# Brief: mecanum-wheel warehouse AGV

## Who needs it
Warehouses that move totes and small racks between picking stations in narrow aisles, where a cart has no room to turn. We build the vehicle and dealers sell, commission and repair it, so one technician with hand tools must manage on site.

## Product
A low, battery-driven automated guided vehicle on four mecanum wheels, with a load deck on top.

## Volume
- 100 a year

## Targets
- Payload: 100 kg on the deck
- Speed: 1 m/s lengthwise, at least 0.25 m/s sideways
- Drive power: 1,400 W, from a 48 V battery
- Running time: 6 hours on a charge
- Load surface: at least 800 x 450 mm, with fixing points for racks
- Overall: at most 1,150 mm long, 700 mm wide and 280 mm high
- Mass without load: at most 125 kg

## Site
- Dry indoor halls, IP20
- Dips of 1.5 mm under one wheel; all four wheels must keep driving
- Floor strips 2 mm high, crossed in any direction
- Magnetic floor tape 50 mm wide, followed both lengthwise and sideways

## Safety
- ISO 3691-4 for driverless trucks
- Laden, it stops within 500 mm from 1 m/s, before it touches a person
- It can still draw right up to a station
- An emergency stop near every side and end
- A push of 250 N on the middle third of either end does no damage

## Use and service
- Start, stop, mode and status on the vehicle itself
- A dead vehicle can be pushed away by hand
- Fuses and main wiring can be reached without unloading the deck
- A wheel, motor or battery can be changed on site

## Design

## What 100 kg at 1 m/s asks of a wheel

I budget 100 kg for the vehicle, so 200 kg laden, or 490 N a wheel. With the load's centre 140 mm off lengthwise and 100 mm sideways, the worst wheel bears 245 + 245 × (1 + 140/294 + 100/220) = 720 N.

- **Speed.** On 200 mm wheels, 1 m/s is 96 rpm.
- **Stopping.** At 2 m/s² with 0.15 s of delay, it stops in 150 + 250 = 400 mm. That takes 200 × 2 / 4 × 0.1 = 10 N m a wheel.
- **Sideways.** The same deceleration takes 18 N m a wheel on the harder-working axle, as shown below.

## Four choices that set the layout

| Question | Taken | Alternative | Why it loses |
|---|---|---|---|
| Keeping four wheels down | each wheel sprung on two upright rods | wheels fixed to the frame | a stiff frame lifts a wheel over a 1.5 mm dip, and the vehicle loses its heading |
| | | one rocking axle | it has no springs, so a floor strip jolts the load |
| Drive | flat motor, gearbox partly inside the hub | in-line gearmotor with brake and encoder | usually over 200 mm long; from centreline to hub recess floor there are 182 |
| Roller support | bearings 100 mm apart, a cone outside each | bearings at the roller's ends, 163 apart | a 22 mm bearing there would reach 102 mm from the wheel's axis, outside the tread |
| Frame | one folded hat section, closed by the deck | welded tubes | needs a welding jig, and added plates to screw bridges, bays and brackets to |

## A wheel that stays round

Six rollers stand at 45°. Each has a barrel between two hub plates and a cone outside each plate. The cones bridge the gap at the neighbouring roller's lug, so the treads outline one circle. The lugs end 4 mm inside it, which sets the height of strip that can be crossed sideways.

Each side of the vehicle carries wheels of one hand. Forward, sideways and turning motion remain independent, because the axles stand 588 mm apart. The price is that one axle does seven eighths of the sideways push. Diagonal pairs would share it evenly.

## Torque through 182 mm

The motor gives 1.4 N m at 2,400 rpm, or 352 W; four give 1,407 W. A 25:1 planetary gearbox at 94% turns this into 33 N m at 96 rpm, and 66 N m at peak. The gearbox bears 40 and 80 N m.

Its taper roller bearings also carry the wheel. With the load on an outer cone, 720 N × 0.125 m plus 200 N of side thrust in a hard stop × 0.1 m gives 110 N m of tilt, against 150 allowed. That leaves out the weight a stop throws forward. At the brakes' full 25 N m a wheel, 1,000 N in all, the tilt reaches 150 once vehicle and load together have their centre of mass 0.33 m up. So a limit for the load's height must be set before release.

The spring-applied brake gives 1 N m, or 25 N m at the wheel. A stop at 4 m/s² needs 20.

## Springs and guides

Two springs of 30 N/mm a wheel let the payload sink the body by 245 / 60 = 4.1 mm. Travel is 8 mm up and 2 mm down from the empty position.

The wheel's middle runs 107 mm outboard of the rods, and an outer cone 162 mm. With bushes 129 mm apart the lever ratio is 1.3 at worst, under the usual sticking limit of 2. A milled bridge holds both rod tops, so their spacing doesn't depend on folded sheet.

## Seeing people, touching stations

Twelve ultrasonic safety sensors surround the vehicle. At speed, the end fields reach about 730 mm beyond the nose. Sideways travel is held to 0.3 m/s, where it stops in 68 mm.

To draw up to a station, it creeps at 0.08 m/s behind a contact strip in the foam bumper. It then stops in 13 mm. The foam behind the strip gives 20, of which I expect 15 to be left once the strip has switched. Either emergency stop drops both contactors and closes the brakes.

## Pieces at 100 vehicles a year

No forming tools are needed for the frame and skin. The roller treads, 7,200 a year, do earn moulds.

| Pieces | Material | Process | What it asks of the shape |
|---|---|---|---|
| Chassis, end brackets, shelves, sensor arms | mild steel S235, 3 mm | laser, bend | open folds, pressed-in nuts |
| Shells; bays, panel, hatch, battery tray and strap | steel DC01, 1.5; 2 mm | laser, bend | flat blanks |
| Deck | aluminium 6061-T6, 5 mm | laser, countersink | flat plate |
| Deck mat | rubber, 3 mm | knife-cut | flat sheet, round holes |
| Carriers, bridges, motor housings and covers | aluminium 6061-T6 | mill | bores reached from few sides |
| Hub plates, two hands | aluminium 6061-T6 | turn, mill | pocket corners of 5.5 mm radius |
| Wheel axles, roller spindles | alloy steel 42CrMo4 | turn; spindles ground | round, with milled keyways on the axles |
| Guide rods | hardened shaft steel | turn, grind | plain steps |
| End shields; rotor shafts, centre caps | steel C45 | mill; turn | the brake rubs on the end shield |
| Roller cores and treads | aluminium 6061-T6; TPU | turn; mould over | grooves or tapers that lock the tread |
| Bumpers, backplates | foam; aluminium 5052-H32 | saw; laser | constant section |

The suspension springs are coiled from 3.5 mm spring steel wire, and the controller board is etched and populated FR4. Motors, gearboxes, brakes, encoders, battery, servo drivers, sensors and switchgear are bought.

## Cables that move

Each motor's two cables hang in loops up to its driver and take up the wheel's travel. Wall holes have grommets. Power runs along the right wall and the drive bus along the left. Only the leads of the battery's own two plugs lie over it.

## Building it and opening it again

Carriers go into the chassis first, then rods, springs and bridges. Motors are built on the bench and lowered in; gearboxes and axles follow from outside. Then come sensors, drivers, bays, shells, bumpers and battery. Wheels, console, hatch and deck close the job, and the deck mat is glued on last.

- **Wheel:** one M6 screw and a cap, then it slides off.
- **Motor:** with deck, driver, shelf and wheel off, four screws free it. It slides inward and lifts out.
- **Fuses and terminals:** two screws, and the right-hand hatch lets down.
- **Battery:** the deck comes off with 18 screws, then the strap.

## Check against the brief

| Target | Verdict |
|---|---|
| 100 kg payload | met at rest with the load centred: 4.1 of 8 mm of travel. With its centre 140 mm off lengthwise and 100 mm sideways, or 120 and 90 if the vehicle comes to 113 kg, 7.9 mm leaves nothing for the springs' tolerance, so these limits must be drawn in; beyond them, or in a hard stop near them, a wheel can reach its stop |
| 1 m/s; 0.25 m/s sideways | met: 1.0 and 0.3 m/s |
| 1,400 W, 48 V | met: 1,407 W |
| 6 hours | to be tested: 960 Wh allows a mean of 160 W. If the 24 V rail draws the 4 A it is sized for, less than 64 W is left for driving, since the converter has losses too; should that be too little, the battery must grow |
| Load surface, fixing points | met: 900 x 515 mm; M5 threads in deck and bridges, with room in the mat's holes for a 3 mm spacer at each rack screw, so that it doesn't clamp on rubber |
| Length, width, height | met: 1,034, about 634 over the controls, 253 mm over the deck mat |
| 125 kg | to be weighed: 100 kg budgeted, but the pieces may add up to 113, of which the deck mat is about 2 |
| IP20 | to be tested |
| Dips, strips | met: 2 mm of droop, 4 mm under the lugs |
| Tape both ways | not shown yet: sensors under both ends and both bays, 31 and 27 mm over the floor; their maker's reading height for 50 mm tape must cover that |
| ISO 3691-4 | to be assessed |
| Stop in 500 mm, before a person | distance met by calculation: 400 mm; detection to be tested |
| Draw up to a station | to be tested: 13 mm stop at 0.08 m/s |
| Emergency stops | met: one on each side, set diagonally, each about 400 mm from an end |
| 250 N on an end | met by calculation: 250 N × 256 mm / 4 on the end bracket's web, 76 x 3 mm less a 9 mm cable hole, gives about 160 MPa, and S235 yields at 235 |
| Controls on the vehicle | met: screen, selector, start and stop on the left |
| Pushing by hand | to be tested: a key opens the brakes from a standby pack |
| Fuses, wiring | met: behind the hatch |
| Wheel, motor, battery | met, but a rack must come off for the last two |

Weak spots I accept:

- The uneven sideways push.
- A contact strip that protects alone only at creeping speed.
- Bumper ends that reach past the end bracket and lean on the shell alone.

One I don't accept is a tote that slides off. Two deck plugs stand 2.5 mm proud, and on a bare deck a large tote could rest on them, rock, and slide off in a stop at 4 m/s². So the deck has a 3 mm rubber mat, which ends 0.5 mm above the plugs and leaves plugs, screws and fixing holes clear. Before release, a test must show that it holds a single light tote in an emergency stop, since the brakes slow a lightly laden vehicle harder than 4 m/s². If the tote slides, the deck needs raised stops, screwed into its M5 threads.

design.py (build123d, millimetres) builds the pieces and their assembly, and ends with product, the parts list, where each made piece names the folder of its shop programs. Its other words: bodies: what moves as one, the first standing still; joins: how the copies of a body hold; joints: a tree, each at 0 in the pose drawn; stops: copies that meet at the end of a range; couples: gears, screws, belts and cables; rolls: how it runs on the floor; springs: their two ends; cables: drawn only; order: each copy with the way it comes from, and how far; show: about six seconds of the product at work; along: threaded on before the wire is fixed; slings: cloth or cord fast to two bodies; carries: the load of its use; yearly: how many are made in a year; spec: the ratings, loads, sizes and flows of such a product; drives: what moves each axis; tools: tool points with their payload; unit: two parts of one bought reducer or screw. Part 1 of 4:

FILE: design.py
"""Warehouse AGV on four mecanum wheels: 100 kg on the deck, 1 m/s, guided by floor tape.

The front is at -x, the console on the left at -y. Sheet pieces keep their heights above the floor.
"""

import math
from functools import cache

from build123d import *


# ---------------------------------------------------------------- sizes

# Metric screws: pitch, clearance hole, counterbore, socket head, button head, key
PITCH = {3: 0.5, 4: 0.7, 5: 0.8, 6: 1.0, 8: 1.25, 12: 1.5}
CLEAR = {3: 3.4, 4: 4.5, 5: 5.5, 6: 6.6, 8: 9.0}
COUNTERBORE = {5: 9.5, 6: 11.0}
SOCKET_HEAD = {3: 5.5, 4: 7.0, 5: 8.5, 6: 10.0}
BUTTON_HEAD = {3: 5.7, 4: 7.6, 5: 9.5, 6: 10.5, 8: 14.0}
HEX_KEY = {3: 2.0, 4: 2.5, 5: 3.0, 6: 4.0, 8: 5.0}
SUNK_HEAD = 2.24  # ISO 10642 head, in diameters
CLINCH = {3: (4.2, 6.3, 1.5), 4: (5.4, 7.9, 2), 5: (6.4, 8.7, 2)}  # self-clinching nuts: hole, body, height
FLOATING_NUT = (7.4, 11.2, 4.5)  # self-clinching M5 whose thread floats 0.4 each way: hole, body, height
LOCK_NUT = {3: (5.5, 2.4, 4), 6: (10, 5.2, 7)}  # ISO 10511: flats, hexagon's height, height
STANDOFF_D, STANDOFF_H = 4.2, 10
LEAD_IN = 0.5  # chamfer on bores and spigots
EDGE_BREAK = 0.3  # cut edges of sheet are chamfered, tumbled or brushed by so much before the powder; drawn square
SLIP, GRIP = 0.02, 0.02  # play where a part slides on; interference of a light press
JOURNAL_GRIP = 0.005  # k5, ground, under a motor bearing

# Deck
LENGTH, WIDTH, HEIGHT = 900, 515, 250
DECK_T, CORNER_R = 5, 35
DECK_Z = HEIGHT - DECK_T
FLANGE_SCREW_Y, FLANGE_SCREW_PITCH = 149, 108
BAY_TOP_SCREW = (138, 201)
BRIDGE_HOLE_X, BRIDGE_HOLE_Y = 31, (100, 125)  # before and behind each guide rod: the user's racks screw through the deck into the spring bridges
PLUG_X, PLUG_HOLE, PLUG_HEAD = 290, 16, 20
FIXTURE_HOLES = [(-38, 43), (38, 43), (-38, -7), (38, -7)]  # M5, about each plug
PLUG_RING = (20, 6, 30)  # M5, round each plug: radius, count, first angle
MAT_T, MAT_HOLE, MAT_PLUG_HOLE = 3, 13, 54  # higher than the plugs' heads; a hole takes a spacer under a rack, and one opening clears a plug with its ring

# Shell
SHELL_T, SHELL_INSET, SKIRT_Z = 1.5, 1, 51
SHELL_X, SHELL_Y = LENGTH / 2 - SHELL_INSET, WIDTH / 2 - SHELL_INSET
SHELL_FLANGE = 24  # turned in against the bays
KEYHOLE_Y, KEYHOLE_Z, KEYHOLE_D, KEYHOLE_W, KEYHOLE_DROP = 243, (80, 215), 9, 5.4, 8  # each shell hangs on four studs of the bays
KEYHOLE_STUD = (8, 5, 1.8, 7.8)  # hole, neck, its length, head
ARCH_R, ARCH_Z = 107, 105
VENTS, VENT_PITCH, VENT_W, VENT_H, VENT_Z = 7, 44, 10, 59, 182

# Wheels
AXLE_X, WHEEL_Y, WHEEL_R = 294, 220, 100
AXLE_Z = WHEEL_R
WHEEL_PHASE = 68  # first roller above +x
ROLLERS, ROLLER_ANGLE, ROLLER_CIRCLE = 6, 45, 72
HUB_W, HUB_R, HUB_FLAT = 60, 96, 89  # one plate: width, outside radius, flats of its rim
HUB_BACK, HUB_BOSS_D = 14, 82  # the two plates meet on their bosses
HUB_FLOOR, HUB_RAMP, HUB_CORNER_R = 56, 36, 5.5  # notch round a cone: floor, back of the next lug, inside corner
RECESS_D, RECESS_Z, RECESS_R = 92, 38, 3
HUB_BORE, HUB_KEY_W, HUB_KEY_H, HUB_KEY_L, HUB_KEYWAY = 30, 8, 7, 50, 33.3  # DIN 6885
HUB_KEYWAY_W = HUB_KEY_W + 0.06  # D10: the wheel slides over the key
HUB_PLAY = 0.04  # f7: both plates slide over the axle
HUB_BOLT_R, HUB_BOLT_SINK, HUB_THREAD = 35, 6.5, 14
HUB_DOWEL_R, HUB_DOWEL_D, HUB_DOWEL_L, HUB_DOWEL_DEEP = 33, 6, 20, 11  # two dowels centre and clock the plates on each other
LUG_IN, LUG_OUT, LUG_HOLE, BARREL_ROOM = 47.5, 56.5, 18.5, 30  # along and about the roller's axis
ROLLER_BEARING = (10, 13.8, 22, 6)  # 6900: bore, inner ring, outside, width
BEARING_IN, END_FLOAT = 47, 0.15  # a roller floats between the shoulders of its two H7 seats
BEARING_OUT = BEARING_IN + ROLLER_BEARING[3]
SPINDLE_D, SPINDLE_END, SPINDLE_THREAD = 10, 75, 13
NOSE_D = 13.5  # the cores bear on the inner rings only
BARREL_END, BARREL_CORE_D, BARREL_CORE_END_D, BARREL_WAIST = 46, 45, 35, 15
CONE_START, CONE_END, CONE_CORE_D, CONE_TIP_D, CONE_WALL = 57.5, 81.5, 26, 10.5, 6
CONE_GROOVES, CONE_GROOVE_W = ((19, 3), (15, 9)), 3  # diameter and start of each: they lock the tread against the pull along the roller
CAP_D, CAP_T, CAP_PILOT, CAP_PILOT_D = 50, 4, 2, HUB_BORE - 0.2
AXLE_FLANGE_D, AXLE_FLANGE_T, AXLE_PILOT_D, AXLE_PILOT_H, AXLE_BOLT_R, AXLE_BOLT_SINK = 58, 10, 20, 3, 21, 5.5
AXLE_L, AXLE_THREAD = 2 * RECESS_Z - CAP_PILOT - 1, 16
AXLE_BOLTS, DOWEL_D, DOWEL_L, DOWEL_ANGLE = 6, 5, 12, 30
DOWEL_HEAD_L, DOWEL_PLAY, DOWEL_LAND, DOWEL_RELIEF = 5, 0.03, 1.5, 30  # its diamond head: length, play in the gearbox's flange, width of the two lands, slope of the four flats
DOWEL_SHANK_L, DOWEL_VENT = DOWEL_L - DOWEL_HEAD_L, 3  # its shank is pressed down to a shoulder in the axle; the vent also takes a punch

# Suspension
DROOP, BUMP = 2, 8  # down into a dip of the floor, and up from where the empty vehicle rides; the full payload takes 4.1, and the arches stay 4 clear
ROD_X, ROD_Y, ROD_D, ROD_SEAT, ROD_THREAD, ROD_SCREW_SINK = 89, 113, 16, 14, 18, (15, 5)
CARRIER_L, CARRIER_T, CARRIER_H, CARRIER_CORNER, CARRIER_BORE, CARRIER_THREAD = 206, 30, 150, 4, 56, 14
CARRIER_Y, CARRIER_BELOW = ROD_Y - CARRIER_T / 2, 45  # its face toward the motor; its underside, from the axle
CARRIER_ABOVE = CARRIER_H - CARRIER_BELOW
CARRIER_WINDOW, CARRIER_WINDOW_UP = (80, 36), 74
ROD_PLAY, ROD_SEAT_PLAY = 0.2, 0.04  # in the bushes, which move apart as the motor warms the carrier; of the head in the bridge
STOP_D, STOP_HOLE, STOP_ROOM, UPPER_STOP_H = 20, 8, 14, 8
BRIDGE_L, BRIDGE_W, BRIDGE_THREAD, BRIDGE_REBATE = 254, 35, 13, (92, 7)
BRIDGE_Z = AXLE_Z + CARRIER_ABOVE + BUMP + UPPER_STOP_H
BRIDGE_H = DECK_Z - BRIDGE_Z
BRIDGE_BOLT_X, BRIDGE_BOLT_Z, BRIDGE_BOLT_THREAD, BRIDGE_BOLT_HOLE = (-105, -44, 44, 105), 8, 15, 7  # the rods set its height, so the wall's holes are wide
SPRING_D, SPRING_WIRE, SPRING_COILS, SPRING_L, SPRING_PRELOAD = 22, 3.5, 8, 55, 2.4  # 30 N/mm each
SPRING_X, SPRING_POCKET, SPRING_SEAT = 58, 23, 2
SPRING_Z = BRIDGE_Z + SPRING_SEAT - SPRING_L

# Guide bushes, ISO 3547, sold oversize: two on each rod, 129 apart, take the moment of the wheel, which runs 107 outboard
WRAPPED_BUSH_BORE = 16  # shaft diameter
WRAPPED_BUSH_OD = 18  # housing bore
WRAPPED_BUSH_L = 20  # length
WRAPPED_BUSH_WALL = 1.0  # wall thickness
WRAPPED_BUSH_CH = 0.6  # length of the 20 degree lead-in outside

# Gearbox, from the carrier's outer face
RATIO = 25
GEAR_FLANGE, GEAR_FLANGE_T, GEAR_BOLTS, GEAR_D, GEAR_L, GEAR_SPIGOT = 72, 8, 59, 68, 40, 24
GEAR_OUT_D, GEAR_OUT_Z = 52, WHEEL_Y - RECESS_Z - AXLE_FLANGE_T - CARRIER_Y - CARRIER_T
GEAR_DOWEL_DEEP = 6  # the output flange's pin hole, H7
INPUT_D, INPUT_KEY, INPUT_KEY_L = 11, 4, 10

# Motor, from the carrier's inner face inward
MOTOR_W, MOTOR_CORNER, TIE_BOLTS = 94, 6, 76
HOUSING_L, HOUSING_WALL, HOUSING_SPIGOT, HOUSING_THREAD, WINDING_ROOM, FRONT_HOLE = 36, 4, 5, 13, 82.6, 20
MOTOR_BOLTS, MOTOR_SCREW_SINK = (80, 70), 16  # sunk in the carrier's outer face; their heads pass the chassis's window over the whole travel
STATOR_D, STATOR_BORE, STATOR_Z, STACK, WINDING, WINDING_RIM, SLOTS, POLES = 85, 63, 11, 13, 5.5, 2.2, 18, 20
STATOR_SEAT = STATOR_D + 0.05  # bonded
MAGNET_BORE, AIR_GAP, MAGNET_OVERHANG = 51, 0.6, 2
FRONT_BEARING, REAR_BEARING = (12, 15.8, 24, 6), (8, 12.5, 22, 7)  # 6901, 608
FRONT_BEARING_Z, REAR_BEARING_Z, WAVE_H = HOUSING_WALL - FRONT_BEARING[3], 30, 1.2
SHIELD_T, SHIELD_SPIGOT, SHIELD_BOSS_D, SHIELD_HOLE, LEAD_HOLE, LEAD_R = 6, 2, 30, 13, 10, 36
SHAFT_FRONT, SHAFT_END, SHAFT_COLLAR_D, INPUT_KEY_Z = -20, 79, 54, -13
BRAKE_Z = HOUSING_L + SHIELD_T
BRAKE_D, BRAKE_L, BRAKE_BOLT_R, BRAKE_DISC, BRAKE_PLATE, BRAKE_HUB_D, BRAKE_HUB_L = 56, 29, 24, 5, 3, 14, 10
BRAKE_KEY, BRAKE_KEY_L, BRAKE_BOLTS, BRAKE_BOLT_ANGLE, LEAD_HOLES = 2, 8, 3, 60, 2
ENCODER_D, ENCODER_L, ENCODER_FLANGE = 38, 10, 1.5
COVER_L, COVER_ROOM, COVER_SINK, COVER_SOCKET_Y, COVER_SOCKET_Z = 40, 84, 7, 12, 30
LID_T, LID_SCREWS, LID_THREAD = 3, (82, 54), 7
SOCKET_D, SOCKET_THREAD, SOCKET_HEX_H, SOCKET_BARREL = 12, 6, 3, 10  # M12 connector, IEC 61076-2
MOTOR_PLUG_L, MOTOR_PLUG_NUT = 40, 9
LEAD_PLUG, LEAD_PLUG_NOSE = (9, 8), (6, 3)  # inside the cover, on each socket's back

# Chassis
PLATE_T, CHASSIS_X, CHASSIS_Z, WALL_Y, FLANGE_Y = 3, 430, 44, 130, 162
FLOOR_Z, WALL_OUT = CHASSIS_Z + PLATE_T, WALL_Y + PLATE_T
LOWER_STOP_H = AXLE_Z - CARRIER_BELOW - DROOP - FLOOR_Z
DRIVE_WINDOW, DRIVE_WINDOW_R = (92, 92), 5  # passes the gearbox, and the motor's screws beside it
SENSOR_NOTCH = (20, 170)
GROMMET_HOLE, GROMMET_BORE, GROMMET_D, GROMMET_ROOM = 20, 15, 25, 28
HIGH_WAY_Z, LOW_WAY_Z = 216, 82
POWER_WAY_X, SIGNAL_WAY_X, CROSS_WAY_X, BATTERY_WAY_X, CHARGE_WAY_X = 55, 90, 129, -104, -72
WAYS = {-1: [(-SIGNAL_WAY_X, HIGH_WAY_Z), (SIGNAL_WAY_X, HIGH_WAY_Z), (CROSS_WAY_X, LOW_WAY_Z)],
        1: [*[(s * x, HIGH_WAY_Z) for x in (POWER_WAY_X, SIGNAL_WAY_X) for s in (-1, 1)], *[(x, LOW_WAY_Z) for x in (CROSS_WAY_X, BATTERY_WAY_X, CHARGE_WAY_X)]]}
CORNER_WAY_Z = 173  # for the corner sensors' leads
BRACKET_Z, BRACKET_TOP, BRACKET_LEG, BRACKET_FOOT = 55, 140, 40, (30, 150)
BRACKET_X, BRACKET_PLAY = SHELL_X - SHELL_T, 0.4  # a side, between the painted walls
BRACKET_SCREW_X, BRACKET_SCREW_Z, BRACKET_TAB = 420, (78, 125), (56, 200)
SHELF_W, SHELF_LEG_Y, SHELF_EDGE_Y, SHELF_SCREW_X, SHELF_THREAD = 90, 92, 125, 25, 9
SHELF_Z, SHELF_TOP = AXLE_Z + MOTOR_W / 2 + BUMP + 5, DECK_Z - BRIDGE_REBATE[1]  # undersides of its floor and its flanges

# Bays, console and hatch
SHEET_T, BAY_X, BAY_TOP = 2, 155, 237
CONSOLE_LIP_Z, SERVICE_LIP_Z = 71, 76  # upper edges of the floors' lips
BAY_BACK = WALL_OUT + SHEET_T
BAY_SCREWS = [(s * 138, z) for s in (-1, 1) for z in (115, 220)]
BAY_TAB_X, BAY_TAB_Y = 94, (185, 254)
BAY_VENT_X, BAY_VENTS, BAY_VENT, BAY_VENT_PITCH, BAY_VENT_Y = (-108, 0, 108), 3, (50, 5), 14, 245  # three groups in the floor, for cooling and the buzzer
PANEL_LEAN, PANEL_Y, PANEL_TOP = 12, WIDTH / 2 + 0.5, DECK_Z - 0.5
PANEL_H = 176  # down to its crease; the strip below stands upright
LIP_SCREW_X, LIP_SCREW_UP = 145, 11
SCREEN, GLASS, SCREEN_AT, SCREEN_RISE = (200, 146), (195, 141), (-10, -88), 16
SCREEN_BACK, SCREEN_DEEP, SCREEN_SCREWS = (168, 116), 26, (186, 132)
BUTTON_X, BUTTON_TOP, BUTTON_PITCH, BUTTON_D, BUTTON_RISE = -134, -45, 36, 30, 14
BUTTON_HOLE, BUTTON_NOTCH, BUTTON_THREAD, BUTTON_DEEP = 22.3, (3.2, 24.1), 22, 45  # IEC 60947-5-1, with the notch against turning
ESTOP_AT, ESTOP_D, ESTOP_RISE = (119, -66), 40, 36
HINGE_X, HINGE_L, HINGE_R, HINGE_HOLE_X = 120, 40, 3, 13
FIXED_LEAF, MOVING_LEAF = (20, 14), (13.5, 9.5)  # width and holes, from the pin
HINGE_DROP, HINGE_NOTCH = 1.1, 5
STAY_X, STAY_W, STAY_T, STAY_BEND, STAY_END = 143, 15, 1, 8, 8  # webbing that ends the console's swing
STAY_FOOT_Y, STAY_DOWN, STAY_BIGHT = 265, 120, (183, 147)  # its studs in the bay's floor and in the panel; how far in and up it lies folded
HATCH_Y, HATCH_PLAY = 290, 1  # a side, over the bay
HATCH_TAB, HATCH_SCREW_X, HATCH_SCREW_Y = (26, 20), 141, 272  # its top rests on two tabs of the bay
HATCH_GAP, HATCH_LEAF = 1, (20, 14)  # it is hinged on the bay's lip: gap between them; each leaf's width and holes, from the pin
HATCH_Z = SERVICE_LIP_Z + HATCH_GAP
HATCH_STAY_Y, HATCH_STAY_Z, HATCH_STAY_BIGHT = 240, 201, (258, 110)  # its stay's studs in the bay's tab and in the hatch; how far in and down it hangs folded
HATCH_ESTOP_AT = (-ESTOP_AT[0], 186)  # across the corner from the console's, so that each side and each end has one near
ISOLATOR_AT, CHARGE_AT, ANTENNA_AT, RELEASE_AT, STANDBY_AT = (-50, 186), (-90, 135), (75, 215), (15, 215), (65, 145)
KEY_SWITCH_RISE, KEY_BARREL_D, KEY_SLOT = 8, 16, (2, 9)  # the brake release, with its key out
STANDBY, STANDBY_STUDS, STANDBY_FLANGE = (150, 70, 22), (130, 82), (94, 4)
ISOLATOR_BLOCK = (50, 60)
CHARGE_HOLE, ANTENNA_HOLE = 20.2, 12.2

# Bumpers and sensors
BUMPER_W, BUMPER_H, BUMPER_OUT, BUMPER_Z, BUMPER_NOSE_R = 445, 34, 68, 108, 4
BUMPER_TONGUE, BUMPER_SCREW_Y, BUMPER_SCREW_Z = (230, 18), (-105, -35, 35, 105), 82  # under the foam
STRIP, STRIP_DEEP, STRIP_SLEEVE_D, STRIP_SLEEVE_L, STRIP_HOLE = (410, 12, 5), 46, 8, 55, 9  # 19 behind the nose; the 41 of foam behind it give 20
FILLER_L, FILLER_GAP = 200, 10
TAPE_SENSOR, TAPE_SENSOR_X, TAPE_SCREW_Y = (24, 150, 24), 430, 55
SIDE_TAPE_Y = 205  # one more under each bay reads the tapes that run across
GLAND_D, GLAND_L, GLAND_HOLE, TAPE_GLAND_Y = 8, 6, 9, -11  # where a sensor's lead rises through its sheet
RANGE_SENSOR, RANGE_FLANGE, RANGE_WINDOW, RANGE_STUD_Y, SMALL_STUD_L = (20, 22, 30), (4, 44), (14, 22), 17, 12  # looks through the middle vent
AREA_Y = 2 * VENT_PITCH  # two safety sensors at each end look through these vents
SIDE_SENSOR, SIDE_SCREW_X, TRANSDUCER, TRANSDUCER_DROP = (30, 16, 24), 10, (10, 4), 17  # the flanks' safety sensors hang behind the skirt and look out under it
FAN_W, FAN_H = 120, 10  # degrees; the transducer is set up by half the fan's height, so that the fan's lower edge runs level over the floor
SIDE_SENSOR_AT, SIDE_SENSOR_TOE = (62, 249), 12  # two under each bay; each fan passes outside its wheel
CORNER_SENSOR_AT, CORNER_SENSOR_TOE = (410, 200), 50  # one under each corner; its fan runs from outside the wheel round to the bumper
ARM_W, ARM_TOP, ARM_END_Y, ARM_CORNER_R = 36, 137, 220, 5  # carries it

# Electrics
BATTERY, STRAP_W, STRAP_FOOT, STRAP_STUD, STUD_L, TRAY_RIM = (240, 180, 160), 70, 156, (143, 22), 16, 24
BATTERY_GRIP, BATTERY_GRIP_Z = (25, 110, 32), 125  # a recess for the fingers in each end
MAIN_PLUG, MAIN_PLUG_NOSE = (33, 35, 14), 15
BATTERY_PORT_X, BATTERY_PORT_Y, BATTERY_PORT_Z = (-75, 95), 62, 10  # load and charge sockets, on its top beside the strap
PAD, PAD_T, PAD_X, PAD_SQUEEZE = (50, 60), 6, 92, 1.8  # firm sponge near the strap's legs, 180 N each
DRIVER, DRIVER_SCREWS = (100, 140, 36), (70, 152)
DRIVER_Z = SHELF_Z + PLATE_T
DRIVER_OUTER_PORTS, DRIVER_INNER_PORTS, PORT_Z, PORT_PLUG, PORT_NOSE = (-55, -33, -11, 11, 33, 55), (-40, -20, 0, 20, 40), 14, (14, 16, 12), 6
RAIL_L, RAIL_Z, RAIL_SCREW_X, RAIL_H, MODULE_H = 292, 155, 138, 7.5, 90  # EN 60715, 35 x 7.5
MODULES = {"Fuse holder": (-109.5, 27, 66), "Charge fuse holder": (-87, 18, 58), "Converter": (-51, 54, 56), "Distribution block": (0, 48, 50),
           "Precharge relay": (33, 18, 60), "Safety controller": (87, 90, 80)}  # x, width, depth
RAIL_STOP, RAIL_STOP_X = (6, 30, 45), (-126, 135)
TERMINAL_Z = 30
CONTACTOR, CONTACTOR_X, CONTACTOR_SCREWS, CONTACTOR_STUDS = (40, 56, 46), (-10, 64), 54, 24
BOARD, BOARD_T, BOARD_AT = (160, 90), 1.6, (-10, 140)
BOARD_HOLES = [(x, y) for x in (-75, 0, 75) for y in (-40, 40)]
BOARD_PORTS = {"supply": (60, -22), "front bus": (-50, 33), "rear bus": (50, 33), "screen": (-18, 33), "mode": (-68, 18), "start": (-68, 0), "stop": (-68, -18), "antenna": (12, -34),
               "left tape": (-58, -34), "right tape": (-40, -34)}

# P-clips on the bumpers' leads
P_CLIP_D = 4  # diameter of the cable, pipe or hose that it holds
P_CLIP_W = 12  # width of the steel band
P_CLIP_T = 0.8  # thickness of the band
P_CLIP_LINER = 1.5  # thickness of the rubber under the band
P_CLIP_BEND = 1.5  # inner radius of the upper leg's bend
P_CLIP_HOLE = 5.3  # screw hole
P_CLIP_HX = 11.0  # from the bundle's axis to the screw
P_CLIP_END = 17.0  # from the bundle's axis to the legs' end
P_CLIP_RUN = 3.21  # straight rubber on the lower leg
P_CLIP_ARC = 268  # how far the rubber goes round the loop
P_CLIP_WIDE = 14.4  # width over the rubber
CLIP_X, CLIP_RISE, CLIP_LEGS = (215, 385), P_CLIP_T + P_CLIP_LINER + P_CLIP_D / 2, 2 * P_CLIP_T + 0.2

SIDES = (-1, 1)
UP, DOWN = (Align.CENTER, Align.CENTER, Align.MIN), (Align.CENTER, Align.CENTER, Align.MAX)


# ---------------------------------------------------------------- sketches and cutters that pieces share

def half_section(*points):
    """A sketch to revolve about z, from (radius, z)."""
    with BuildSketch(Plane.XZ) as half:
        Polygon(*points, align=None)
    return half.sketch


def bent(points, t, radii):
    """The section of a folded strip about its middle line, with one inside radius for each corner."""
    line = [Vector(*p) for p in points]
    ways = [(b - a).normalized() for a, b in zip(line, line[1:])]
    lefts = [Vector(-way.Y, way.X) * (t / 2) for way in ways]
    mitres = [lefts[0], *((m + n) / (1 + u.dot(v)) for m, n, u, v in zip(lefts, lefts[1:], ways, ways[1:])), lefts[-1]]
    with BuildSketch() as strip:
        Polygon(*[p - m for p, m in zip(line, mitres)], *[p + m for p, m in zip(line, mitres)][::-1], align=None)
        for k, r in enumerate(radii, 1):
            inside = mitres[k] * math.copysign(1, ways[k - 1].cross(ways[k]).Z)
            fillet(strip.vertices().sort_by_distance(line[k] + inside)[0], r)
            fillet(strip.vertices().sort_by_distance(line[k] - inside)[0], r + t)
    return strip.sketch


def seat(point, way):
    """A place whose z points along way."""
    return Location(Plane(origin=point, z_dir=way))


def on(frames, z=0, spots=((0, 0),)):
    """Places at these spots of each frame, z along its axis."""
    return [frame * Pos(x, y, z) for frame in frames for x, y in spots]


def on_wall(side, y, spots):
    """Places at (x, z) on a wall, looking outward."""
    return [seat((x, side * y, z), (0, side, 0)) for x, z in spots]


def ring_of(r, count, first=0):
    return [(r * math.cos(a), r * math.sin(a)) for a in (math.radians(first + k * 360 / count) for k in range(count))]


def grid_of(dx, dy):
    return [(sx * dx / 2, sy * dy / 2) for sx in SIDES for sy in SIDES]


@cache
def tapped(d, depth):
    """A blind thread under z = 0, drilled three pitches deeper."""
    with BuildPart() as hole:
        Cylinder(d / 2, depth, align=DOWN)
        Cylinder(core_drill(d) / 2, depth + 3 * PITCH[d], align=DOWN)
    return hole.part


def core_drill(d):
    return round(d - PITCH[d] + 0.01, 1)


@cache
def seat_bore(d, depth):
    """A bore under z = 0 with its lead-in."""
    with BuildPart() as bore:
        revolve(half_section((0, -depth), (d / 2, -depth), (d / 2, -LEAD_IN), (d / 2 + LEAD_IN, 0), (0, 0)), Axis.Z)
    return bore.part


def button_hole():
    width, over = BUTTON_NOTCH
    with BuildSketch() as hole:
        Circle(BUTTON_HOLE / 2)
        Rectangle(width, over - BUTTON_HOLE / 2, align=(Align.CENTER, Align.MIN))
    return hole.sketch


def motor_outline():
    with BuildSketch() as outline:
        Rectangle(MOTOR_W, MOTOR_W)
        chamfer(outline.vertices(), MOTOR_CORNER)
    return outline.sketch


# ---------------------------------------------------------------- wheel

AXLE_SCREWS, AXLE_DOWELS, HUB_DOWELS = ring_of(AXLE_BOLT_R, AXLE_BOLTS), ring_of(AXLE_BOLT_R, 1, DOWEL_ANGLE), ring_of(HUB_DOWEL_R, 2)
SLANT = math.sin(math.radians(ROLLER_ANGLE))
ALONG, ACROSS = Vector(0, SLANT, SLANT), Vector(0, -SLANT, SLANT)  # first roller of a right-hand hub
LUG_FRONT = Plane(ALONG * LUG_OUT, (1, 0, 0), ALONG)
LUG_REAR = Plane(ALONG * LUG_IN, (1, 0, 0), -ALONG)
LUG_RAMP = Plane(ACROSS * HUB_RAMP, (1, 0, 0), ACROSS)
LUG_FLOOR = Plane.YZ.offset(HUB_FLOOR)


def valley(r):
    """Where a lug's ramp meets the front of the lug before it, r from the wheel's axis."""
    step = math.radians(360 / ROLLERS)
    t = ((LUG_OUT - HUB_RAMP) / SLANT - r * math.sin(step)) / (1 + math.cos(step))
    return Vector(r, t, HUB_RAMP / SLANT + t)


def lug_corners():
    """The notch round a cone as three flat-floored pockets, each as its floor's plane and its corners from the root on."""
    step, out = 360 / ROLLERS, WHEEL_R + 4
    root, rim = valley(HUB_FLOOR), valley(WHEEL_R)
    t = -HUB_FLOOR * math.tan(math.radians(step / 2))
    corner = Vector(HUB_FLOOR, t, root.Z + (root.Y - t) * math.cos(math.radians(step)))
    flat = lambda plane, p: tuple(plane.to_local_coords(p))[:2]
    rise = (HUB_W + 8 - root.Z) / (corner.Z - root.Z)
    floor = [flat(LUG_FLOOR, p) for p in (root, root + ALONG * ((HUB_W + 8 - root.Z) / SLANT), root + (corner - root) * rise)]
    root_ahead, rim_ahead, corner_ahead = (flat(LUG_FRONT, p.rotate(Axis.Z, step)) for p in (root, rim, corner))
    front = [root_ahead, corner_ahead, (HUB_FLOOR, -HUB_RAMP), (out, -HUB_RAMP), (out, rim_ahead[1]), rim_ahead]
    ramp = [flat(LUG_RAMP, root), flat(LUG_RAMP, rim), (WHEEL_R, LUG_OUT), (HUB_FLOOR, LUG_OUT)]
    return [(LUG_FLOOR, floor), (LUG_FRONT, front), (LUG_RAMP, ramp)]


@cache
def lug_pockets():
    """The four pockets that leave one lug standing: the cone's notch, and the barrel's room behind it."""
    pockets = []
    for plane, points in lug_corners():
        with BuildSketch() as pocket:
            Polygon(*points, align=None)
            fillet(pocket.vertices().sort_by_distance(points[0])[0], HUB_CORNER_R)  # the cutter's corner
        pockets.append((plane, pocket.sketch))
    with BuildSketch() as room:
        with Locations((ROLLER_CIRCLE, 0)):
            Circle(BARREL_ROOM)
            Rectangle(WHEEL_R + 4 - ROLLER_CIRCLE, 2 * BARREL_ROOM, align=(Align.MIN, Align.CENTER))
    return [*pockets, (LUG_REAR, room.sketch)]


@cache
def make_right_hub_plate():
    """Half a wheel hub; two stand back to back, with the barrels between their lugs."""
    with BuildPart() as hub:
        revolve(half_section((0, 0), (HUB_BOSS_D / 2, 0), (HUB_BOSS_D / 2, HUB_BACK), (HUB_R, HUB_BACK), (HUB_R, HUB_W),
                             (RECESS_D / 2 + LEAD_IN, HUB_W), (RECESS_D / 2, HUB_W - LEAD_IN), (RECESS_D / 2, RECESS_Z), (0, RECESS_Z)), Axis.Z)
        fillet(hub.edges().filter_by(GeomType.CIRCLE).filter_by_position(Axis.Z, RECESS_Z - 0.1, RECESS_Z + 0.1), RECESS_R)
        with BuildSketch():
            RegularPolygon(HUB_FLAT, ROLLERS, major_radius=False, rotation=180 / ROLLERS)
        extrude(amount=HUB_W, mode=Mode.INTERSECT)
        for k in range(ROLLERS):
            turn = Rot(0, 0, k * 360 / ROLLERS)
            for plane, outline in lug_pockets():
                extrude(turn * plane.location * outline, 70, dir=plane.z_dir.rotate(Axis.Z, k * 360 / ROLLERS), mode=Mode.SUBTRACT)
            with Locations(turn * LUG_REAR.location * Pos(ROLLER_CIRCLE, 0)):
                add(seat_bore(ROLLER_BEARING[2], BEARING_OUT + END_FLOAT - LUG_IN), mode=Mode.SUBTRACT)
                Cylinder(LUG_HOLE / 2, LUG_OUT - LUG_IN, align=DOWN, mode=Mode.SUBTRACT)
        with Locations((0, 0, RECESS_Z)):
            add(seat_bore(HUB_BORE, RECESS_Z), mode=Mode.SUBTRACT)
            Box(HUB_KEYWAY - HUB_BORE / 2, HUB_KEYWAY_W, RECESS_Z, align=(Align.MIN, Align.CENTER, Align.MAX), mode=Mode.SUBTRACT)
            for k, spot in enumerate(ring_of(HUB_BOLT_R, ROLLERS, 180 / ROLLERS)):  # every other hole is tapped for the other plate's screw
                with Locations(spot):
                    CounterBoreHole(CLEAR[6] / 2, COUNTERBORE[6] / 2, HUB_BOLT_SINK, RECESS_Z - HUB_THREAD * (k % 2))
                    Hole(3, RECESS_Z)
        with Locations(*[seat((x, y, 0), (0, 0, -1)) for x, y in HUB_DOWELS]):
            add(seat_bore(HUB_DOWEL_D, HUB_DOWEL_DEEP), mode=Mode.SUBTRACT)
    return hub.part


@cache
def make_left_hub_plate():
    with BuildPart() as hub:
        add(make_right_hub_plate())
        mirror(about=Plane.XZ, mode=Mode.REPLACE)
    return hub.part


def tread_r(s):
    """A roller's radius s from its middle, such that the wheel's outline is a circle."""
    foot = s
    for _ in range(12):
        reach = math.hypot(ROLLER_CIRCLE, foot * SLANT)
        slope = foot * SLANT ** 2 / reach
        foot = s - (WHEEL_R - reach) * slope
    return (WHEEL_R - reach) * math.sqrt(1 - slope ** 2)


def tread_section(inside, shift=0):
    """A tread on its core's outline; shift is how far the piece's origin lies from the roller's middle."""
    ends = inside[0][1], (inside[0][1] + inside[-1][1]) / 2, inside[-1][1]
    outside = [(tread_r(z + shift), z) for z in ends]
    with BuildSketch(Plane.XZ) as half:
        with BuildLine():
            Polyline(outside[0], *inside, outside[2])
            ThreePointArc(*outside)
        make_face()
    return half.sketch


BARREL_CORE = [(BARREL_CORE_END_D / 2, -BARREL_END), (BARREL_CORE_D / 2, -BARREL_WAIST), (BARREL_CORE_D / 2, BARREL_WAIST), (BARREL_CORE_END_D / 2, BARREL_END)]
CONE_L, CONE_NOSE = CONE_END - CONE_START, CONE_START - BEARING_OUT
CONE_SLOPE = (CONE_CORE_D - CONE_TIP_D) / 2 / CONE_L


def cone_point(z):
    return CONE_CORE_D / 2 - CONE_SLOPE * z, z


CONE_CORE = [cone_point(0), *[point for d, z in CONE_GROOVES for point in (cone_point(z), (d / 2, z), (d / 2, z + CONE_GROOVE_W), cone_point(z + CONE_GROOVE_W))], cone_point(CONE_L)]


def make_barrel_core():
    with BuildPart() as core:
        revolve(half_section((0, -BEARING_IN), (NOSE_D / 2, -BEARING_IN), (NOSE_D / 2, -BARREL_END), *BARREL_CORE,
                             (NOSE_D / 2, BARREL_END), (NOSE_D / 2, BEARING_IN), (0, BEARING_IN)), Axis.Z)
        with Locations(*[seat((0, 0, s * BEARING_IN), (0, 0, s)) for s in SIDES]):
            add(seat_bore(SPINDLE_D, BEARING_IN), mode=Mode.SUBTRACT)
    return core.part


def make_barrel_tread():
    with BuildPart() as tread:
        revolve(tread_section(BARREL_CORE), Axis.Z)
    return tread.part


def make_cone_core():
    with BuildPart() as core:
        revolve(half_section((0, -CONE_NOSE), (NOSE_D / 2, -CONE_NOSE), (NOSE_D / 2, 0), *CONE_CORE, (0, CONE_L)), Axis.Z)
        with Locations(seat((0, 0, -CONE_NOSE), (0, 0, -1))):
            add(seat_bore(SPINDLE_D, CONE_NOSE + CONE_L - CONE_WALL), mode=Mode.SUBTRACT)
        with Locations((0, 0, CONE_L)):
            CounterSinkHole(CLEAR[4] / 2, 4 * SUNK_HEAD / 2, CONE_WALL, 90)
    return core.part


def make_cone_tread():
    with BuildPart() as tread:
        revolve(tread_section(CONE_CORE, CONE_START), Axis.Z)
    return tread.part


def make_roller_spindle():
    """Stops short of the cones' floors, so that the tip screws clamp cores and inner rings."""
    with BuildPart() as spindle:
        Cylinder((SPINDLE_D - SLIP) / 2, 2 * SPINDLE_END)
        chamfer(spindle.edges().filter_by(GeomType.CIRCLE), LEAD_IN)
        with Locations(*[seat((0, 0, s * SPINDLE_END), (0, 0, s)) for s in SIDES]):
            add(tapped(4, SPINDLE_THREAD), mode=Mode.SUBTRACT)
    return spindle.part


def make_centre_cap():
    pilot = CAP_PILOT_D / 2
    with BuildPart() as cap:
        revolve(half_section((0, -CAP_PILOT), (pilot - LEAD_IN, -CAP_PILOT), (pilot, LEAD_IN - CAP_PILOT), (pilot, 0), (CAP_D / 2, 0),
                             (CAP_D / 2, CAP_T - LEAD_IN), (CAP_D / 2 - LEAD_IN, CAP_T), (0, CAP_T)), Axis.Z)
        with Locations((0, 0, CAP_T)):
            CounterSinkHole(CLEAR[6] / 2, 6 * SUNK_HEAD / 2, CAP_T + CAP_PILOT, 90)
    return cap.part


AXLE_OUTLINE = [((AXLE_PILOT_D - SLIP) / 2 - LEAD_IN, -AXLE_PILOT_H), ((AXLE_PILOT_D - SLIP) / 2, LEAD_IN - AXLE_PILOT_H), ((AXLE_PILOT_D - SLIP) / 2, 0),
                (AXLE_FLANGE_D / 2, 0), (AXLE_FLANGE_D / 2, AXLE_FLANGE_T), ((HUB_BORE - HUB_PLAY) / 2, AXLE_FLANGE_T),
                ((HUB_BORE - HUB_PLAY) / 2, AXLE_FLANGE_T + AXLE_L - 1), ((HUB_BORE - HUB_PLAY) / 2 - 1, AXLE_FLANGE_T + AXLE_L)]
HUB_KEY_FLOOR = HUB_BORE / 2 - 4


def make_wheel_axle():
    """Bolts to the gearbox's output flange and drives both hub plates by one key"""
    with BuildPart() as axle:
        revolve(half_section((0, -AXLE_PILOT_H), *AXLE_OUTLINE, (0, AXLE_FLANGE_T + AXLE_L)), Axis.Z)
        with Locations((0, 0, AXLE_FLANGE_T)):
            with Locations(*AXLE_SCREWS):
                CounterBoreHole(CLEAR[5] / 2, COUNTERBORE[5] / 2, AXLE_BOLT_SINK, AXLE_FLANGE_T)
            with Locations(*AXLE_DOWELS):
                Hole(DOWEL_VENT / 2, AXLE_FLANGE_T)
        with Locations(*[seat((x, y, 0), (0, 0, -1)) for x, y in AXLE_DOWELS]):
            add(seat_bore(DOWEL_D, DOWEL_SHANK_L), mode=Mode.SUBTRACT)
        with Locations((0, 0, AXLE_FLANGE_T + AXLE_L)):
            add(tapped(6, AXLE_THREAD), mode=Mode.SUBTRACT)
        with BuildSketch(Plane.YZ.offset(HUB_KEY_FLOOR)):
            with Locations((0, AXLE_FLANGE_T + RECESS_Z)):
                SlotOverall(HUB_KEY_L, HUB_KEY_W, rotation=90)
        extrude(amount=HUB_KEY_H, mode=Mode.SUBTRACT)
    return axle.part


def make_axle_dowel():
    """A diamond pin, its shank above z = 0. The axle's pilot centres; the head only clocks, and is relieved along x, toward the pilot"""
    head_r = (DOWEL_D - DOWEL_PLAY) / 2
    slope = math.tan(math.radians(DOWEL_RELIEF))
    waist = DOWEL_LAND / 2 + math.sqrt(head_r ** 2 - (DOWEL_LAND / 2) ** 2) * slope
    with BuildPart() as pin:
        Cylinder((DOWEL_D + GRIP) / 2, DOWEL_SHANK_L, align=UP)
        Cylinder(head_r, DOWEL_HEAD_L, align=DOWN)
        rims = pin.edges().filter_by(GeomType.CIRCLE).sort_by(Axis.Z)
        chamfer([rims[0], rims[-1]], LEAD_IN)
        with BuildSketch():
            Circle(DOWEL_D)
            Polygon((waist, 0), (0, waist / slope), (-waist, 0), (0, -waist / slope), align=None, mode=Mode.SUBTRACT)
        extrude(amount=-DOWEL_HEAD_L, mode=Mode.SUBTRACT)
    return pin.part


# ---------------------------------------------------------------- suspension

def carrier_outline():
    with BuildSketch() as outline:
        with Locations((0, -CARRIER_BELOW)):
            Rectangle(CARRIER_L, CARRIER_H, align=(Align.CENTER, Align.MIN))
        chamfer(outline.vertices(), CARRIER_CORNER)
    return outline.sketch


def make_carrier():
    """Holds gearbox and motor in line in one bore, and slides on two rods. Both are screwed on from the wheel's side"""
    with BuildPart() as carrier:
        with BuildSketch():
            add(carrier_outline())
            with Locations((0, CARRIER_WINDOW_UP)):
                SlotOverall(*CARRIER_WINDOW, mode=Mode.SUBTRACT)
        extrude(amount=CARRIER_T)
        with Locations(Location((0, 0, CARRIER_T)), Rot(180, 0, 0)):
            add(seat_bore(CARRIER_BORE, CARRIER_T / 2), mode=Mode.SUBTRACT)
        with Locations((0, 0, CARRIER_T)):
            with Locations(*grid_of(GEAR_BOLTS, GEAR_BOLTS)):
                add(tapped(6, CARRIER_THREAD), mode=Mode.SUBTRACT)
            with Locations(*grid_of(*MOTOR_BOLTS)):
                CounterBoreHole(CLEAR[5] / 2, COUNTERBORE[5] / 2, MOTOR_SCREW_SINK, CARRIER_T)
        with Locations(*[seat((s * ROD_X, y, CARRIER_T / 2), (0, y, 0)) for s in SIDES for y in (-CARRIER_BELOW, CARRIER_ABOVE)]):
            add(seat_bore(WRAPPED_BUSH_OD, CARRIER_H / 2), mode=Mode.SUBTRACT)
        with Locations(*[seat((s * SPRING_X, CARRIER_ABOVE, CARRIER_T / 2), (0, 1, 0)) for s in SIDES]):
            add(seat_bore(SPRING_POCKET, AXLE_Z + CARRIER_ABOVE - SPRING_Z), mode=Mode.SUBTRACT)
    return carrier.part


ROD_L = BRIDGE_Z + ROD_SEAT - FLOOR_Z


def make_guide_rod():
    """Cut from surface-hardened shafting and ground to size. Its foot is screwed down last, in an oversize hole, where bridge and carrier have put it"""
    with BuildPart() as rod:
        Cylinder((ROD_D - ROD_PLAY) / 2, ROD_L, align=UP)
        with Locations((0, 0, ROD_L)):
            Cylinder((ROD_D - ROD_SEAT_PLAY) / 2, ROD_SEAT, align=DOWN)
        rims = rod.edges().filter_by(GeomType.CIRCLE).sort_by(Axis.Z)
        chamfer([rims[0], rims[-1]], 1)
        with Locations(Rot(180, 0, 0), Location((0, 0, ROD_L))):
            add(tapped(8, ROD_THREAD), mode=Mode.SUBTRACT)
    return rod.part


BRIDGE_BACK = WALL_Y - ROD_Y
BRIDGE_THREADS = [(rod * ROD_X + s * BRIDGE_HOLE_X, y - ROD_Y) for rod in SIDES for s in SIDES for y in BRIDGE_HOLE_Y]


def make_spring_bridge():
    """Holds both rods of a wheel in seats bored at one setting, and takes springs, bump stop and shelf; its origin is between the rods, its back at +y"""
    (width, depth), (sink_d, sink) = BRIDGE_REBATE, ROD_SCREW_SINK
    with BuildPart() as bridge:
        with Locations((0, BRIDGE_BACK)):
            Box(BRIDGE_L, BRIDGE_W, BRIDGE_H, align=(Align.CENTER, Align.MAX, Align.MIN))
        with Locations(Rot(180, 0, 0)):
            with Locations(*[(s * ROD_X, 0) for s in SIDES]):
                add(seat_bore(ROD_D, ROD_SEAT), mode=Mode.SUBTRACT)
            with Locations(*[(s * SPRING_X, 0) for s in SIDES]):
                Hole(SPRING_POCKET / 2, SPRING_SEAT)
        with Locations((0, 0, BRIDGE_H)):
            Box(width, 2 * BRIDGE_W, depth, align=DOWN, mode=Mode.SUBTRACT)
            CounterBoreHole(STOP_HOLE / 2, STOP_ROOM / 2, BRIDGE_H - PLATE_T, BRIDGE_H)
            with Locations(*[(s * ROD_X, 0) for s in SIDES]):
                CounterBoreHole(CLEAR[8] / 2, sink_d / 2, sink, BRIDGE_H)
            with Locations(*BRIDGE_THREADS):
                add(tapped(5, BRIDGE_THREAD), mode=Mode.SUBTRACT)
            with Locations(*[(s * SHELF_SCREW_X, 0, -depth) for s in SIDES]):
                add(tapped(5, SHELF_THREAD), mode=Mode.SUBTRACT)
        with Locations(*[seat((x, BRIDGE_BACK, BRIDGE_BOLT_Z), (0, 1, 0)) for x in BRIDGE_BOLT_X]):
            add(tapped(6, BRIDGE_BOLT_THREAD), mode=Mode.SUBTRACT)
    return bridge.part


def make_suspension_spring():
    with BuildPart() as spring:
        Cylinder(SPRING_D / 2, SPRING_L, align=UP)
        Hole(SPRING_D / 2 - SPRING_WIRE)
    return spring.part


def make_wrapped_bush_bush():
    lead = WRAPPED_BUSH_CH * math.tan(math.radians(20))
    with BuildPart() as bush:
        Cylinder(WRAPPED_BUSH_OD / 2, WRAPPED_BUSH_L, align=(Align.CENTER, Align.CENTER, Align.MIN))
        chamfer(bush.edges().filter_by(GeomType.CIRCLE), WRAPPED_BUSH_CH, lead, reference=bush.faces().filter_by(GeomType.CYLINDER)[0])
        Cylinder(WRAPPED_BUSH_BORE / 2, 3 * WRAPPED_BUSH_L, mode=Mode.SUBTRACT)
        chamfer(bush.edges().filter_by(GeomType.CIRCLE).filter_by(lambda e: abs(e.radius - WRAPPED_BUSH_BORE / 2) < 0.01), 0.2 * WRAPPED_BUSH_WALL)
        with Locations((0, -WRAPPED_BUSH_OD / 2, 0)):
            Box(0.1 + 0.008 * WRAPPED_BUSH_OD, WRAPPED_BUSH_OD, 3 * WRAPPED_BUSH_L, mode=Mode.SUBTRACT)  # the joint
    return bush.part


def bump_stop(height):
    """Its barb pushes through the plate."""
    neck = STOP_HOLE / 2
    with BuildPart() as stop:
        revolve(half_section((0, height), (STOP_D / 2, height), (STOP_D / 2, 0), (neck, 0), (neck, -PLATE_T), (neck + 1.2, -PLATE_T), (neck + 1.2, -PLATE_T - 0.5),
                             (neck - 1, -PLATE_T - 4), (0, -PLATE_T - 4)), Axis.Z)
        fillet(stop.edges().filter_by(GeomType.CIRCLE).sort_by(Axis.Z)[-1], 2)
    return stop.part


# ---------------------------------------------------------------- motor and gearbox

BRAKE_SCREWS, LEAD_WAYS = ring_of(BRAKE_BOLT_R, BRAKE_BOLTS, BRAKE_BOLT_ANGLE), ring_of(LEAD_R, LEAD_HOLES)


def make_motor_housing():
    """The stator is bonded against a shoulder; the spigot centres it in the carrier. Its corners take the carrier's screws in front and the tie bolts behind"""
    with BuildPart() as housing:
        extrude(motor_outline(), HOUSING_L)
        Cylinder((CARRIER_BORE - SLIP) / 2, HOUSING_SPIGOT, align=DOWN)
        chamfer(housing.edges().sort_by(Axis.Z)[0], LEAD_IN)
        with Locations((0, 0, HOUSING_L)):
            add(seat_bore(STATOR_SEAT, HOUSING_L - STATOR_Z), mode=Mode.SUBTRACT)
            Hole(WINDING_ROOM / 2, HOUSING_L - HOUSING_WALL)
            Hole(FRONT_HOLE / 2)
        with Locations(*on([Location()], HOUSING_L, grid_of(TIE_BOLTS, TIE_BOLTS)), *on([Rot(180, 0, 0)], 0, grid_of(*MOTOR_BOLTS))):
            add(tapped(5, HOUSING_THREAD), mode=Mode.SUBTRACT)
        with Locations((0, 0, HOUSING_WALL)):  # H7: only the inner ring is pressed, and the wave washer holds the outer one on this shoulder
            add(seat_bore(FRONT_BEARING[2], FRONT_BEARING[3]), mode=Mode.SUBTRACT)
    return housing.part


SHIELD_BOSS = HOUSING_L - REAR_BEARING_Z

def make_end_shield():
    """Steel, since the brake's disc rubs on its back"""
    with BuildPart() as shield:
        extrude(motor_outline(), SHIELD_T)
        Cylinder(STATOR_D / 2, SHIELD_SPIGOT, align=DOWN)
        chamfer(shield.edges().sort_by(Axis.Z)[0], LEAD_IN)
        Cylinder(SHIELD_BOSS_D / 2, SHIELD_BOSS, align=DOWN)
        with Locations(seat((0, 0, -SHIELD_BOSS), (0, 0, -1))):
            add(seat_bore(REAR_BEARING[2], REAR_BEARING[3] + WAVE_H), mode=Mode.SUBTRACT)
        Hole(SHIELD_HOLE / 2)
        for spots, d in ((grid_of(TIE_BOLTS, TIE_BOLTS), CLEAR[5]), (LEAD_WAYS, LEAD_HOLE), (BRAKE_SCREWS, 3)):
            with Locations(*spots):
                Hole(d / 2)
    return shield.part


def make_motor_cover():
    """Stands round brake and encoder. The leads are plugged on to its two sockets through the open end"""
    with BuildPart() as cover:
        extrude(motor_outline(), COVER_L)
        with Locations((0, 0, COVER_L)):
            Hole(COVER_ROOM / 2)
            with Locations(*grid_of(TIE_BOLTS, TIE_BOLTS)):
                CounterBoreHole(CLEAR[5] / 2, COUNTERBORE[5] / 2, COVER_SINK)
            with Locations(*grid_of(*LID_SCREWS)):
                add(tapped(3, LID_THREAD), mode=Mode.SUBTRACT)
        with Locations(*[seat((MOTOR_W / 2, s * COVER_SOCKET_Y, COVER_SOCKET_Z), (1, 0, 0)) for s in SIDES]):
            Hole(SOCKET_D / 2, 2 * SOCKET_THREAD)
    return cover.part


def make_motor_lid():
    """Shuts the cover once the leads are on"""
    with BuildPart() as lid:
        extrude(motor_outline(), LID_T)
        with Locations(*[(x, y, LID_T) for x, y in grid_of(*LID_SCREWS)]):
            CounterSinkHole(CLEAR[3] / 2, 3 * SUNK_HEAD / 2, LID_T, 90)
    return lid.part


MAGNET_Z, MAGNET_L = STATOR_Z - MAGNET_OVERHANG, STACK + 2 * MAGNET_OVERHANG
SHAFT_STEPS = [(INPUT_D - SLIP, SHAFT_FRONT), (FRONT_BEARING[0] + JOURNAL_GRIP, FRONT_BEARING_Z - 1), (15, HOUSING_WALL), (SHAFT_COLLAR_D, MAGNET_Z - 2), (MAGNET_BORE - 0.03, MAGNET_Z),
               (12, MAGNET_Z + MAGNET_L), (REAR_BEARING[0] + JOURNAL_GRIP, REAR_BEARING_Z), (REAR_BEARING[0] - SLIP, REAR_BEARING_Z + REAR_BEARING[3] + 1)]  # diameter, from z
SHAFT_KEYS = [(INPUT_KEY_Z, INPUT_KEY_L, INPUT_KEY, INPUT_D / 2 - 2.5), (BRAKE_Z + BRAKE_HUB_L / 2, BRAKE_KEY_L, BRAKE_KEY, REAR_BEARING[0] / 2 - 1.2)]  # middle, length, width, floor


def make_rotor_shaft():
    """Keyed to the gearbox in front and to the brake behind"""
    ends = [z for _, z in SHAFT_STEPS[1:]] + [SHAFT_END]
    with BuildPart() as shaft:
        revolve(half_section((0, SHAFT_FRONT), *[(d / 2, z) for (d, start), end in zip(SHAFT_STEPS, ends) for z in (start, end)], (0, SHAFT_END)), Axis.Z)
        rims = shaft.edges().filter_by(GeomType.CIRCLE).sort_by(Axis.Z)
        chamfer([rims[0], rims[-1]], LEAD_IN)
        for z, length, width, floor in SHAFT_KEYS:
            with BuildSketch(Plane.YZ.offset(floor)):
                with Locations((0, z)):
                    SlotOverall(length, width, rotation=90)
            extrude(amount=width, mode=Mode.SUBTRACT)
    return shaft.part


def make_stator_stack():
    with BuildPart() as stack:
        with BuildSketch():
            Circle(STATOR_D / 2)
            Circle(STATOR_BORE / 2, mode=Mode.SUBTRACT)
            with PolarLocations(STATOR_BORE / 2, SLOTS):
                Rectangle(2.4, 1.2, mode=Mode.SUBTRACT)
        extrude(amount=STACK)
    return stack.part


def make_stator_windings():
    outer, inner, edge = STATOR_D / 2 - WINDING_RIM, STATOR_BORE / 2 + 1.3, 1.6
    with BuildPart() as windings:
        for z, way in ((0, -1), (STACK, 1)):
            side, top = z + way * (WINDING - edge), z + way * WINDING
            revolve(half_section((inner, z), (outer, z), (outer, side), (outer - edge, top), (inner + edge, top), (inner, side)), Axis.Z)
    return windings.part


def make_hall_board():
    with BuildPart() as board:
        with BuildSketch(Plane.XY.offset(STACK + WINDING)):
            Circle(LEAD_R + 2.5)
            Circle(STATOR_BORE / 2 + 0.4, mode=Mode.SUBTRACT)
            Rectangle(STATOR_D, STATOR_D, align=(Align.MIN, Align.CENTER), mode=Mode.SUBTRACT)
        extrude(amount=1.2)
        with Locations((0, 0, STACK + 0.2)):
            with PolarLocations(STATOR_BORE / 2 + 0.65, 3, 180 - 240 / POLES, 720 / POLES):
                Box(1, 2.8, WINDING + 0.6, align=UP)
    return board.part


def make_magnet_rotor():
    outer = STATOR_BORE / 2 - AIR_GAP
    with BuildPart() as rotor:
        with BuildSketch():
            Circle(outer)
            Circle(MAGNET_BORE / 2, mode=Mode.SUBTRACT)
            with PolarLocations(outer, POLES):
                Rectangle(6, 0.5, mode=Mode.SUBTRACT)
        extrude(amount=MAGNET_L)
    return rotor.part


def make_lead_bush():
    """Snaps into a lead hole of the end shield."""
    r, wall = LEAD_HOLE / 2, SHIELD_T + SHIELD_SPIGOT
    with BuildPart() as bush:
        revolve(half_section((r - 0.8, 1), (r + 0.7, 1), (r + 0.7, 0), (r - 0.05, 0), (r - 0.05, -wall), (r + 0.35, -wall - 0.3), (r - 0.4, -wall - 2), (r - 0.8, -wall - 2)), Axis.Z)
        with Locations((0, 0, -wall / 2)):
            with PolarLocations(r, 4, 45):  # between the fingers
                Box(3, 1.2, wall, align=DOWN, mode=Mode.SUBTRACT)
    return bush.part


def make_wave_washer():
    """Preloads both rotor bearings; a plain ring of its working height"""
    with BuildPart() as washer:
        Cylinder(21.6 / 2, WAVE_H, align=UP)
        Hole(17.8 / 2)
    return washer.part


def make_brake_body():
    low = BRAKE_DISC + BRAKE_PLATE + 0.15
    with BuildPart() as body:
        with Locations((0, 0, low)):
            Cylinder(BRAKE_D / 2, BRAKE_L - low, align=UP)
        Hole(BRAKE_HUB_D / 2 + 0.5)
        with Locations(*BRAKE_SCREWS):
            Cylinder(2.75, low, align=UP)
            Hole(1.6)
    return body.part


def make_brake_armature():
    with BuildPart() as plate:
        with BuildSketch(Plane.XY.offset(BRAKE_DISC)):
            Circle(BRAKE_D / 2 - 0.5)
            Circle(BRAKE_HUB_D / 2 + 0.5, mode=Mode.SUBTRACT)
            with Locations(*BRAKE_SCREWS):
                Circle(2.95, mode=Mode.SUBTRACT)
        extrude(amount=BRAKE_PLATE)
    return plate.part


def make_brake_disc():
    with BuildPart() as disc:
        Cylinder(BRAKE_BOLT_R - 3.75, BRAKE_DISC, align=UP)
        Cylinder(BRAKE_HUB_D / 2, BRAKE_HUB_L, align=UP)
        Hole(REAR_BEARING[0] / 2)
        Box(REAR_BEARING[0] / 2 + 1, BRAKE_KEY, BRAKE_HUB_L, align=(Align.MIN, Align.CENTER, Align.MIN), mode=Mode.SUBTRACT)
    return disc.part


def make_encoder_case():
    with BuildPart() as case:
        Cylinder(BRAKE_D / 2, ENCODER_FLANGE, align=UP)
        Cylinder(ENCODER_D / 2, ENCODER_L, align=UP)
        with Locations((0, 0, ENCODER_FLANGE)):
            Cylinder(ENCODER_D / 2 - 3, ENCODER_L - 2 * ENCODER_FLANGE, align=UP, mode=Mode.SUBTRACT)
        Hole(REAR_BEARING[0] / 2 + 0.5)
        with Locations(*BRAKE_SCREWS):
            Hole(1.6)
    return case.part


def make_encoder_disc():
    """The code wheel, whose hub is pushed on to the shaft."""
    with BuildPart() as disc:
        with Locations((0, 0, ENCODER_FLANGE + 0.5)):
            Cylinder(6.5, 6, align=UP)
            Cylinder(ENCODER_D / 2 - 4, 1, align=UP)
        Hole(REAR_BEARING[0] / 2 - 1.5 * SLIP)
    return disc.part


def make_gearbox_case():
    with BuildPart() as case:
        with BuildSketch():
            RectangleRounded(GEAR_FLANGE, GEAR_FLANGE, 6)
            with Locations(*grid_of(GEAR_BOLTS, GEAR_BOLTS)):
                Circle(CLEAR[6] / 2, mode=Mode.SUBTRACT)
        extrude(amount=GEAR_FLANGE_T)
        Cylinder(GEAR_D / 2, GEAR_L, align=UP)
        Cylinder((CARRIER_BORE - SLIP) / 2, GEAR_SPIGOT, align=DOWN)
        rims = case.edges().filter_by(GeomType.CIRCLE).sort_by(Axis.Z)
        chamfer([rims[0], rims[-1]], 1)
        revolve(half_section((0, -GEAR_SPIGOT), (10.05, -GEAR_SPIGOT), (10.05, -20.05), (16.05, -20.05), (16.05, -12.95), (10.05, -12.95), (10.05, -6), (23, -6), (23, 10), (29.05, 10), (29.05, 34),
                             (GEAR_OUT_D / 2 + 0.05, 34), (GEAR_OUT_D / 2 + 0.05, GEAR_L), (0, GEAR_L)), Axis.Z, mode=Mode.SUBTRACT)
    return case.part


def make_gearbox_output():
    """Planet carrier and output flange."""
    with BuildPart() as output:
        revolve(half_section((5, -5), (22, -5), (22, 10.05), (29, 10.05), (29, 33.95), (GEAR_OUT_D / 2, 33.95), (GEAR_OUT_D / 2, GEAR_OUT_Z),
                             (0, GEAR_OUT_Z), (0, 11), (5, 11)), Axis.Z)
        with Locations((0, 0, GEAR_OUT_Z)):
            add(seat_bore(AXLE_PILOT_D, AXLE_PILOT_H + 1), mode=Mode.SUBTRACT)
            with Locations(*AXLE_SCREWS):
                Hole(2.5, 11)
            with Locations(*AXLE_DOWELS):
                Hole(DOWEL_D / 2, GEAR_DOWEL_DEEP)
    return output.part


def make_gearbox_input():
    """Keyed sleeve with its bearing, and the sun pinion."""
    with BuildPart() as sun:
        revolve(half_section((0, -GEAR_SPIGOT), (10, -GEAR_SPIGOT), (10, -20), (16, -20), (16, -13), (10, -13), (10, -6), (4.5, -6), (4.5, 10), (0, 10)), Axis.Z)
        with Locations(Location((0, 0, -GEAR_SPIGOT), (180, 0, 0))):
            add(seat_bore(INPUT_D, 16), mode=Mode.SUBTRACT)
            Box(INPUT_D / 2 + 1.8, INPUT_KEY, 16, align=(Align.MIN, Align.CENTER, Align.MAX), mode=Mode.SUBTRACT)
    return sun.part


def make_motor_socket():
    with BuildPart() as socket:
        with BuildSketch():
            RegularPolygon(7.5, 6, major_radius=False)
        extrude(amount=SOCKET_HEX_H)
        Cylinder(SOCKET_D / 2, SOCKET_THREAD, align=DOWN)
        Cylinder(SOCKET_D / 2, SOCKET_HEX_H + SOCKET_BARREL, align=UP)
        with Locations((0, 0, SOCKET_HEX_H + SOCKET_BARREL)):
            Hole(4.2, 7)
        with Locations((0, 0, -SOCKET_THREAD)):
            Cylinder(LEAD_PLUG_NOSE[0] / 2, LEAD_PLUG_NOSE[1], align=UP, mode=Mode.SUBTRACT)
    return socket.part


def make_lead_plug():
    """Crimped on the motor's leads; its nose grips in the socket's back."""
    with BuildPart() as plug:
        Cylinder(LEAD_PLUG[0] / 2, LEAD_PLUG[1], align=DOWN)
        Cylinder(LEAD_PLUG_NOSE[0] / 2 + GRIP, LEAD_PLUG_NOSE[1], align=UP)
        chamfer(plug.edges().sort_by(Axis.Z)[-1], LEAD_IN)
    return plug.part


def make_motor_plug():
    with BuildPart() as plug:
        revolve(half_section((SOCKET_D / 2, 0), (8, 0), (8, 13), (7, 13), (7, 28), (5, MOTOR_PLUG_L), (0, MOTOR_PLUG_L), (0, MOTOR_PLUG_NUT), (SOCKET_D / 2, MOTOR_PLUG_NUT)), Axis.Z)
    return plug.part


# ---------------------------------------------------------------- chassis and skin

CORNERS = [(sx, sy) for sx in SIDES for sy in SIDES]
RODS = [(sx * AXLE_X + s * ROD_X, sy * ROD_Y) for sx, sy in CORNERS for s in SIDES]
FLANGE_SCREWS = [(k * FLANGE_SCREW_PITCH, s * FLANGE_SCREW_Y) for s in SIDES for k in range(-3, 4)]
BAY_TOP_SCREWS = [(sx * BAY_TOP_SCREW[0], sy * BAY_TOP_SCREW[1]) for sy in SIDES for sx in SIDES]
BRIDGES = [Location((sx * AXLE_X, sy * ROD_Y, BRIDGE_Z), (0, 0, 90 - sy * 90)) for sx, sy in CORNERS]
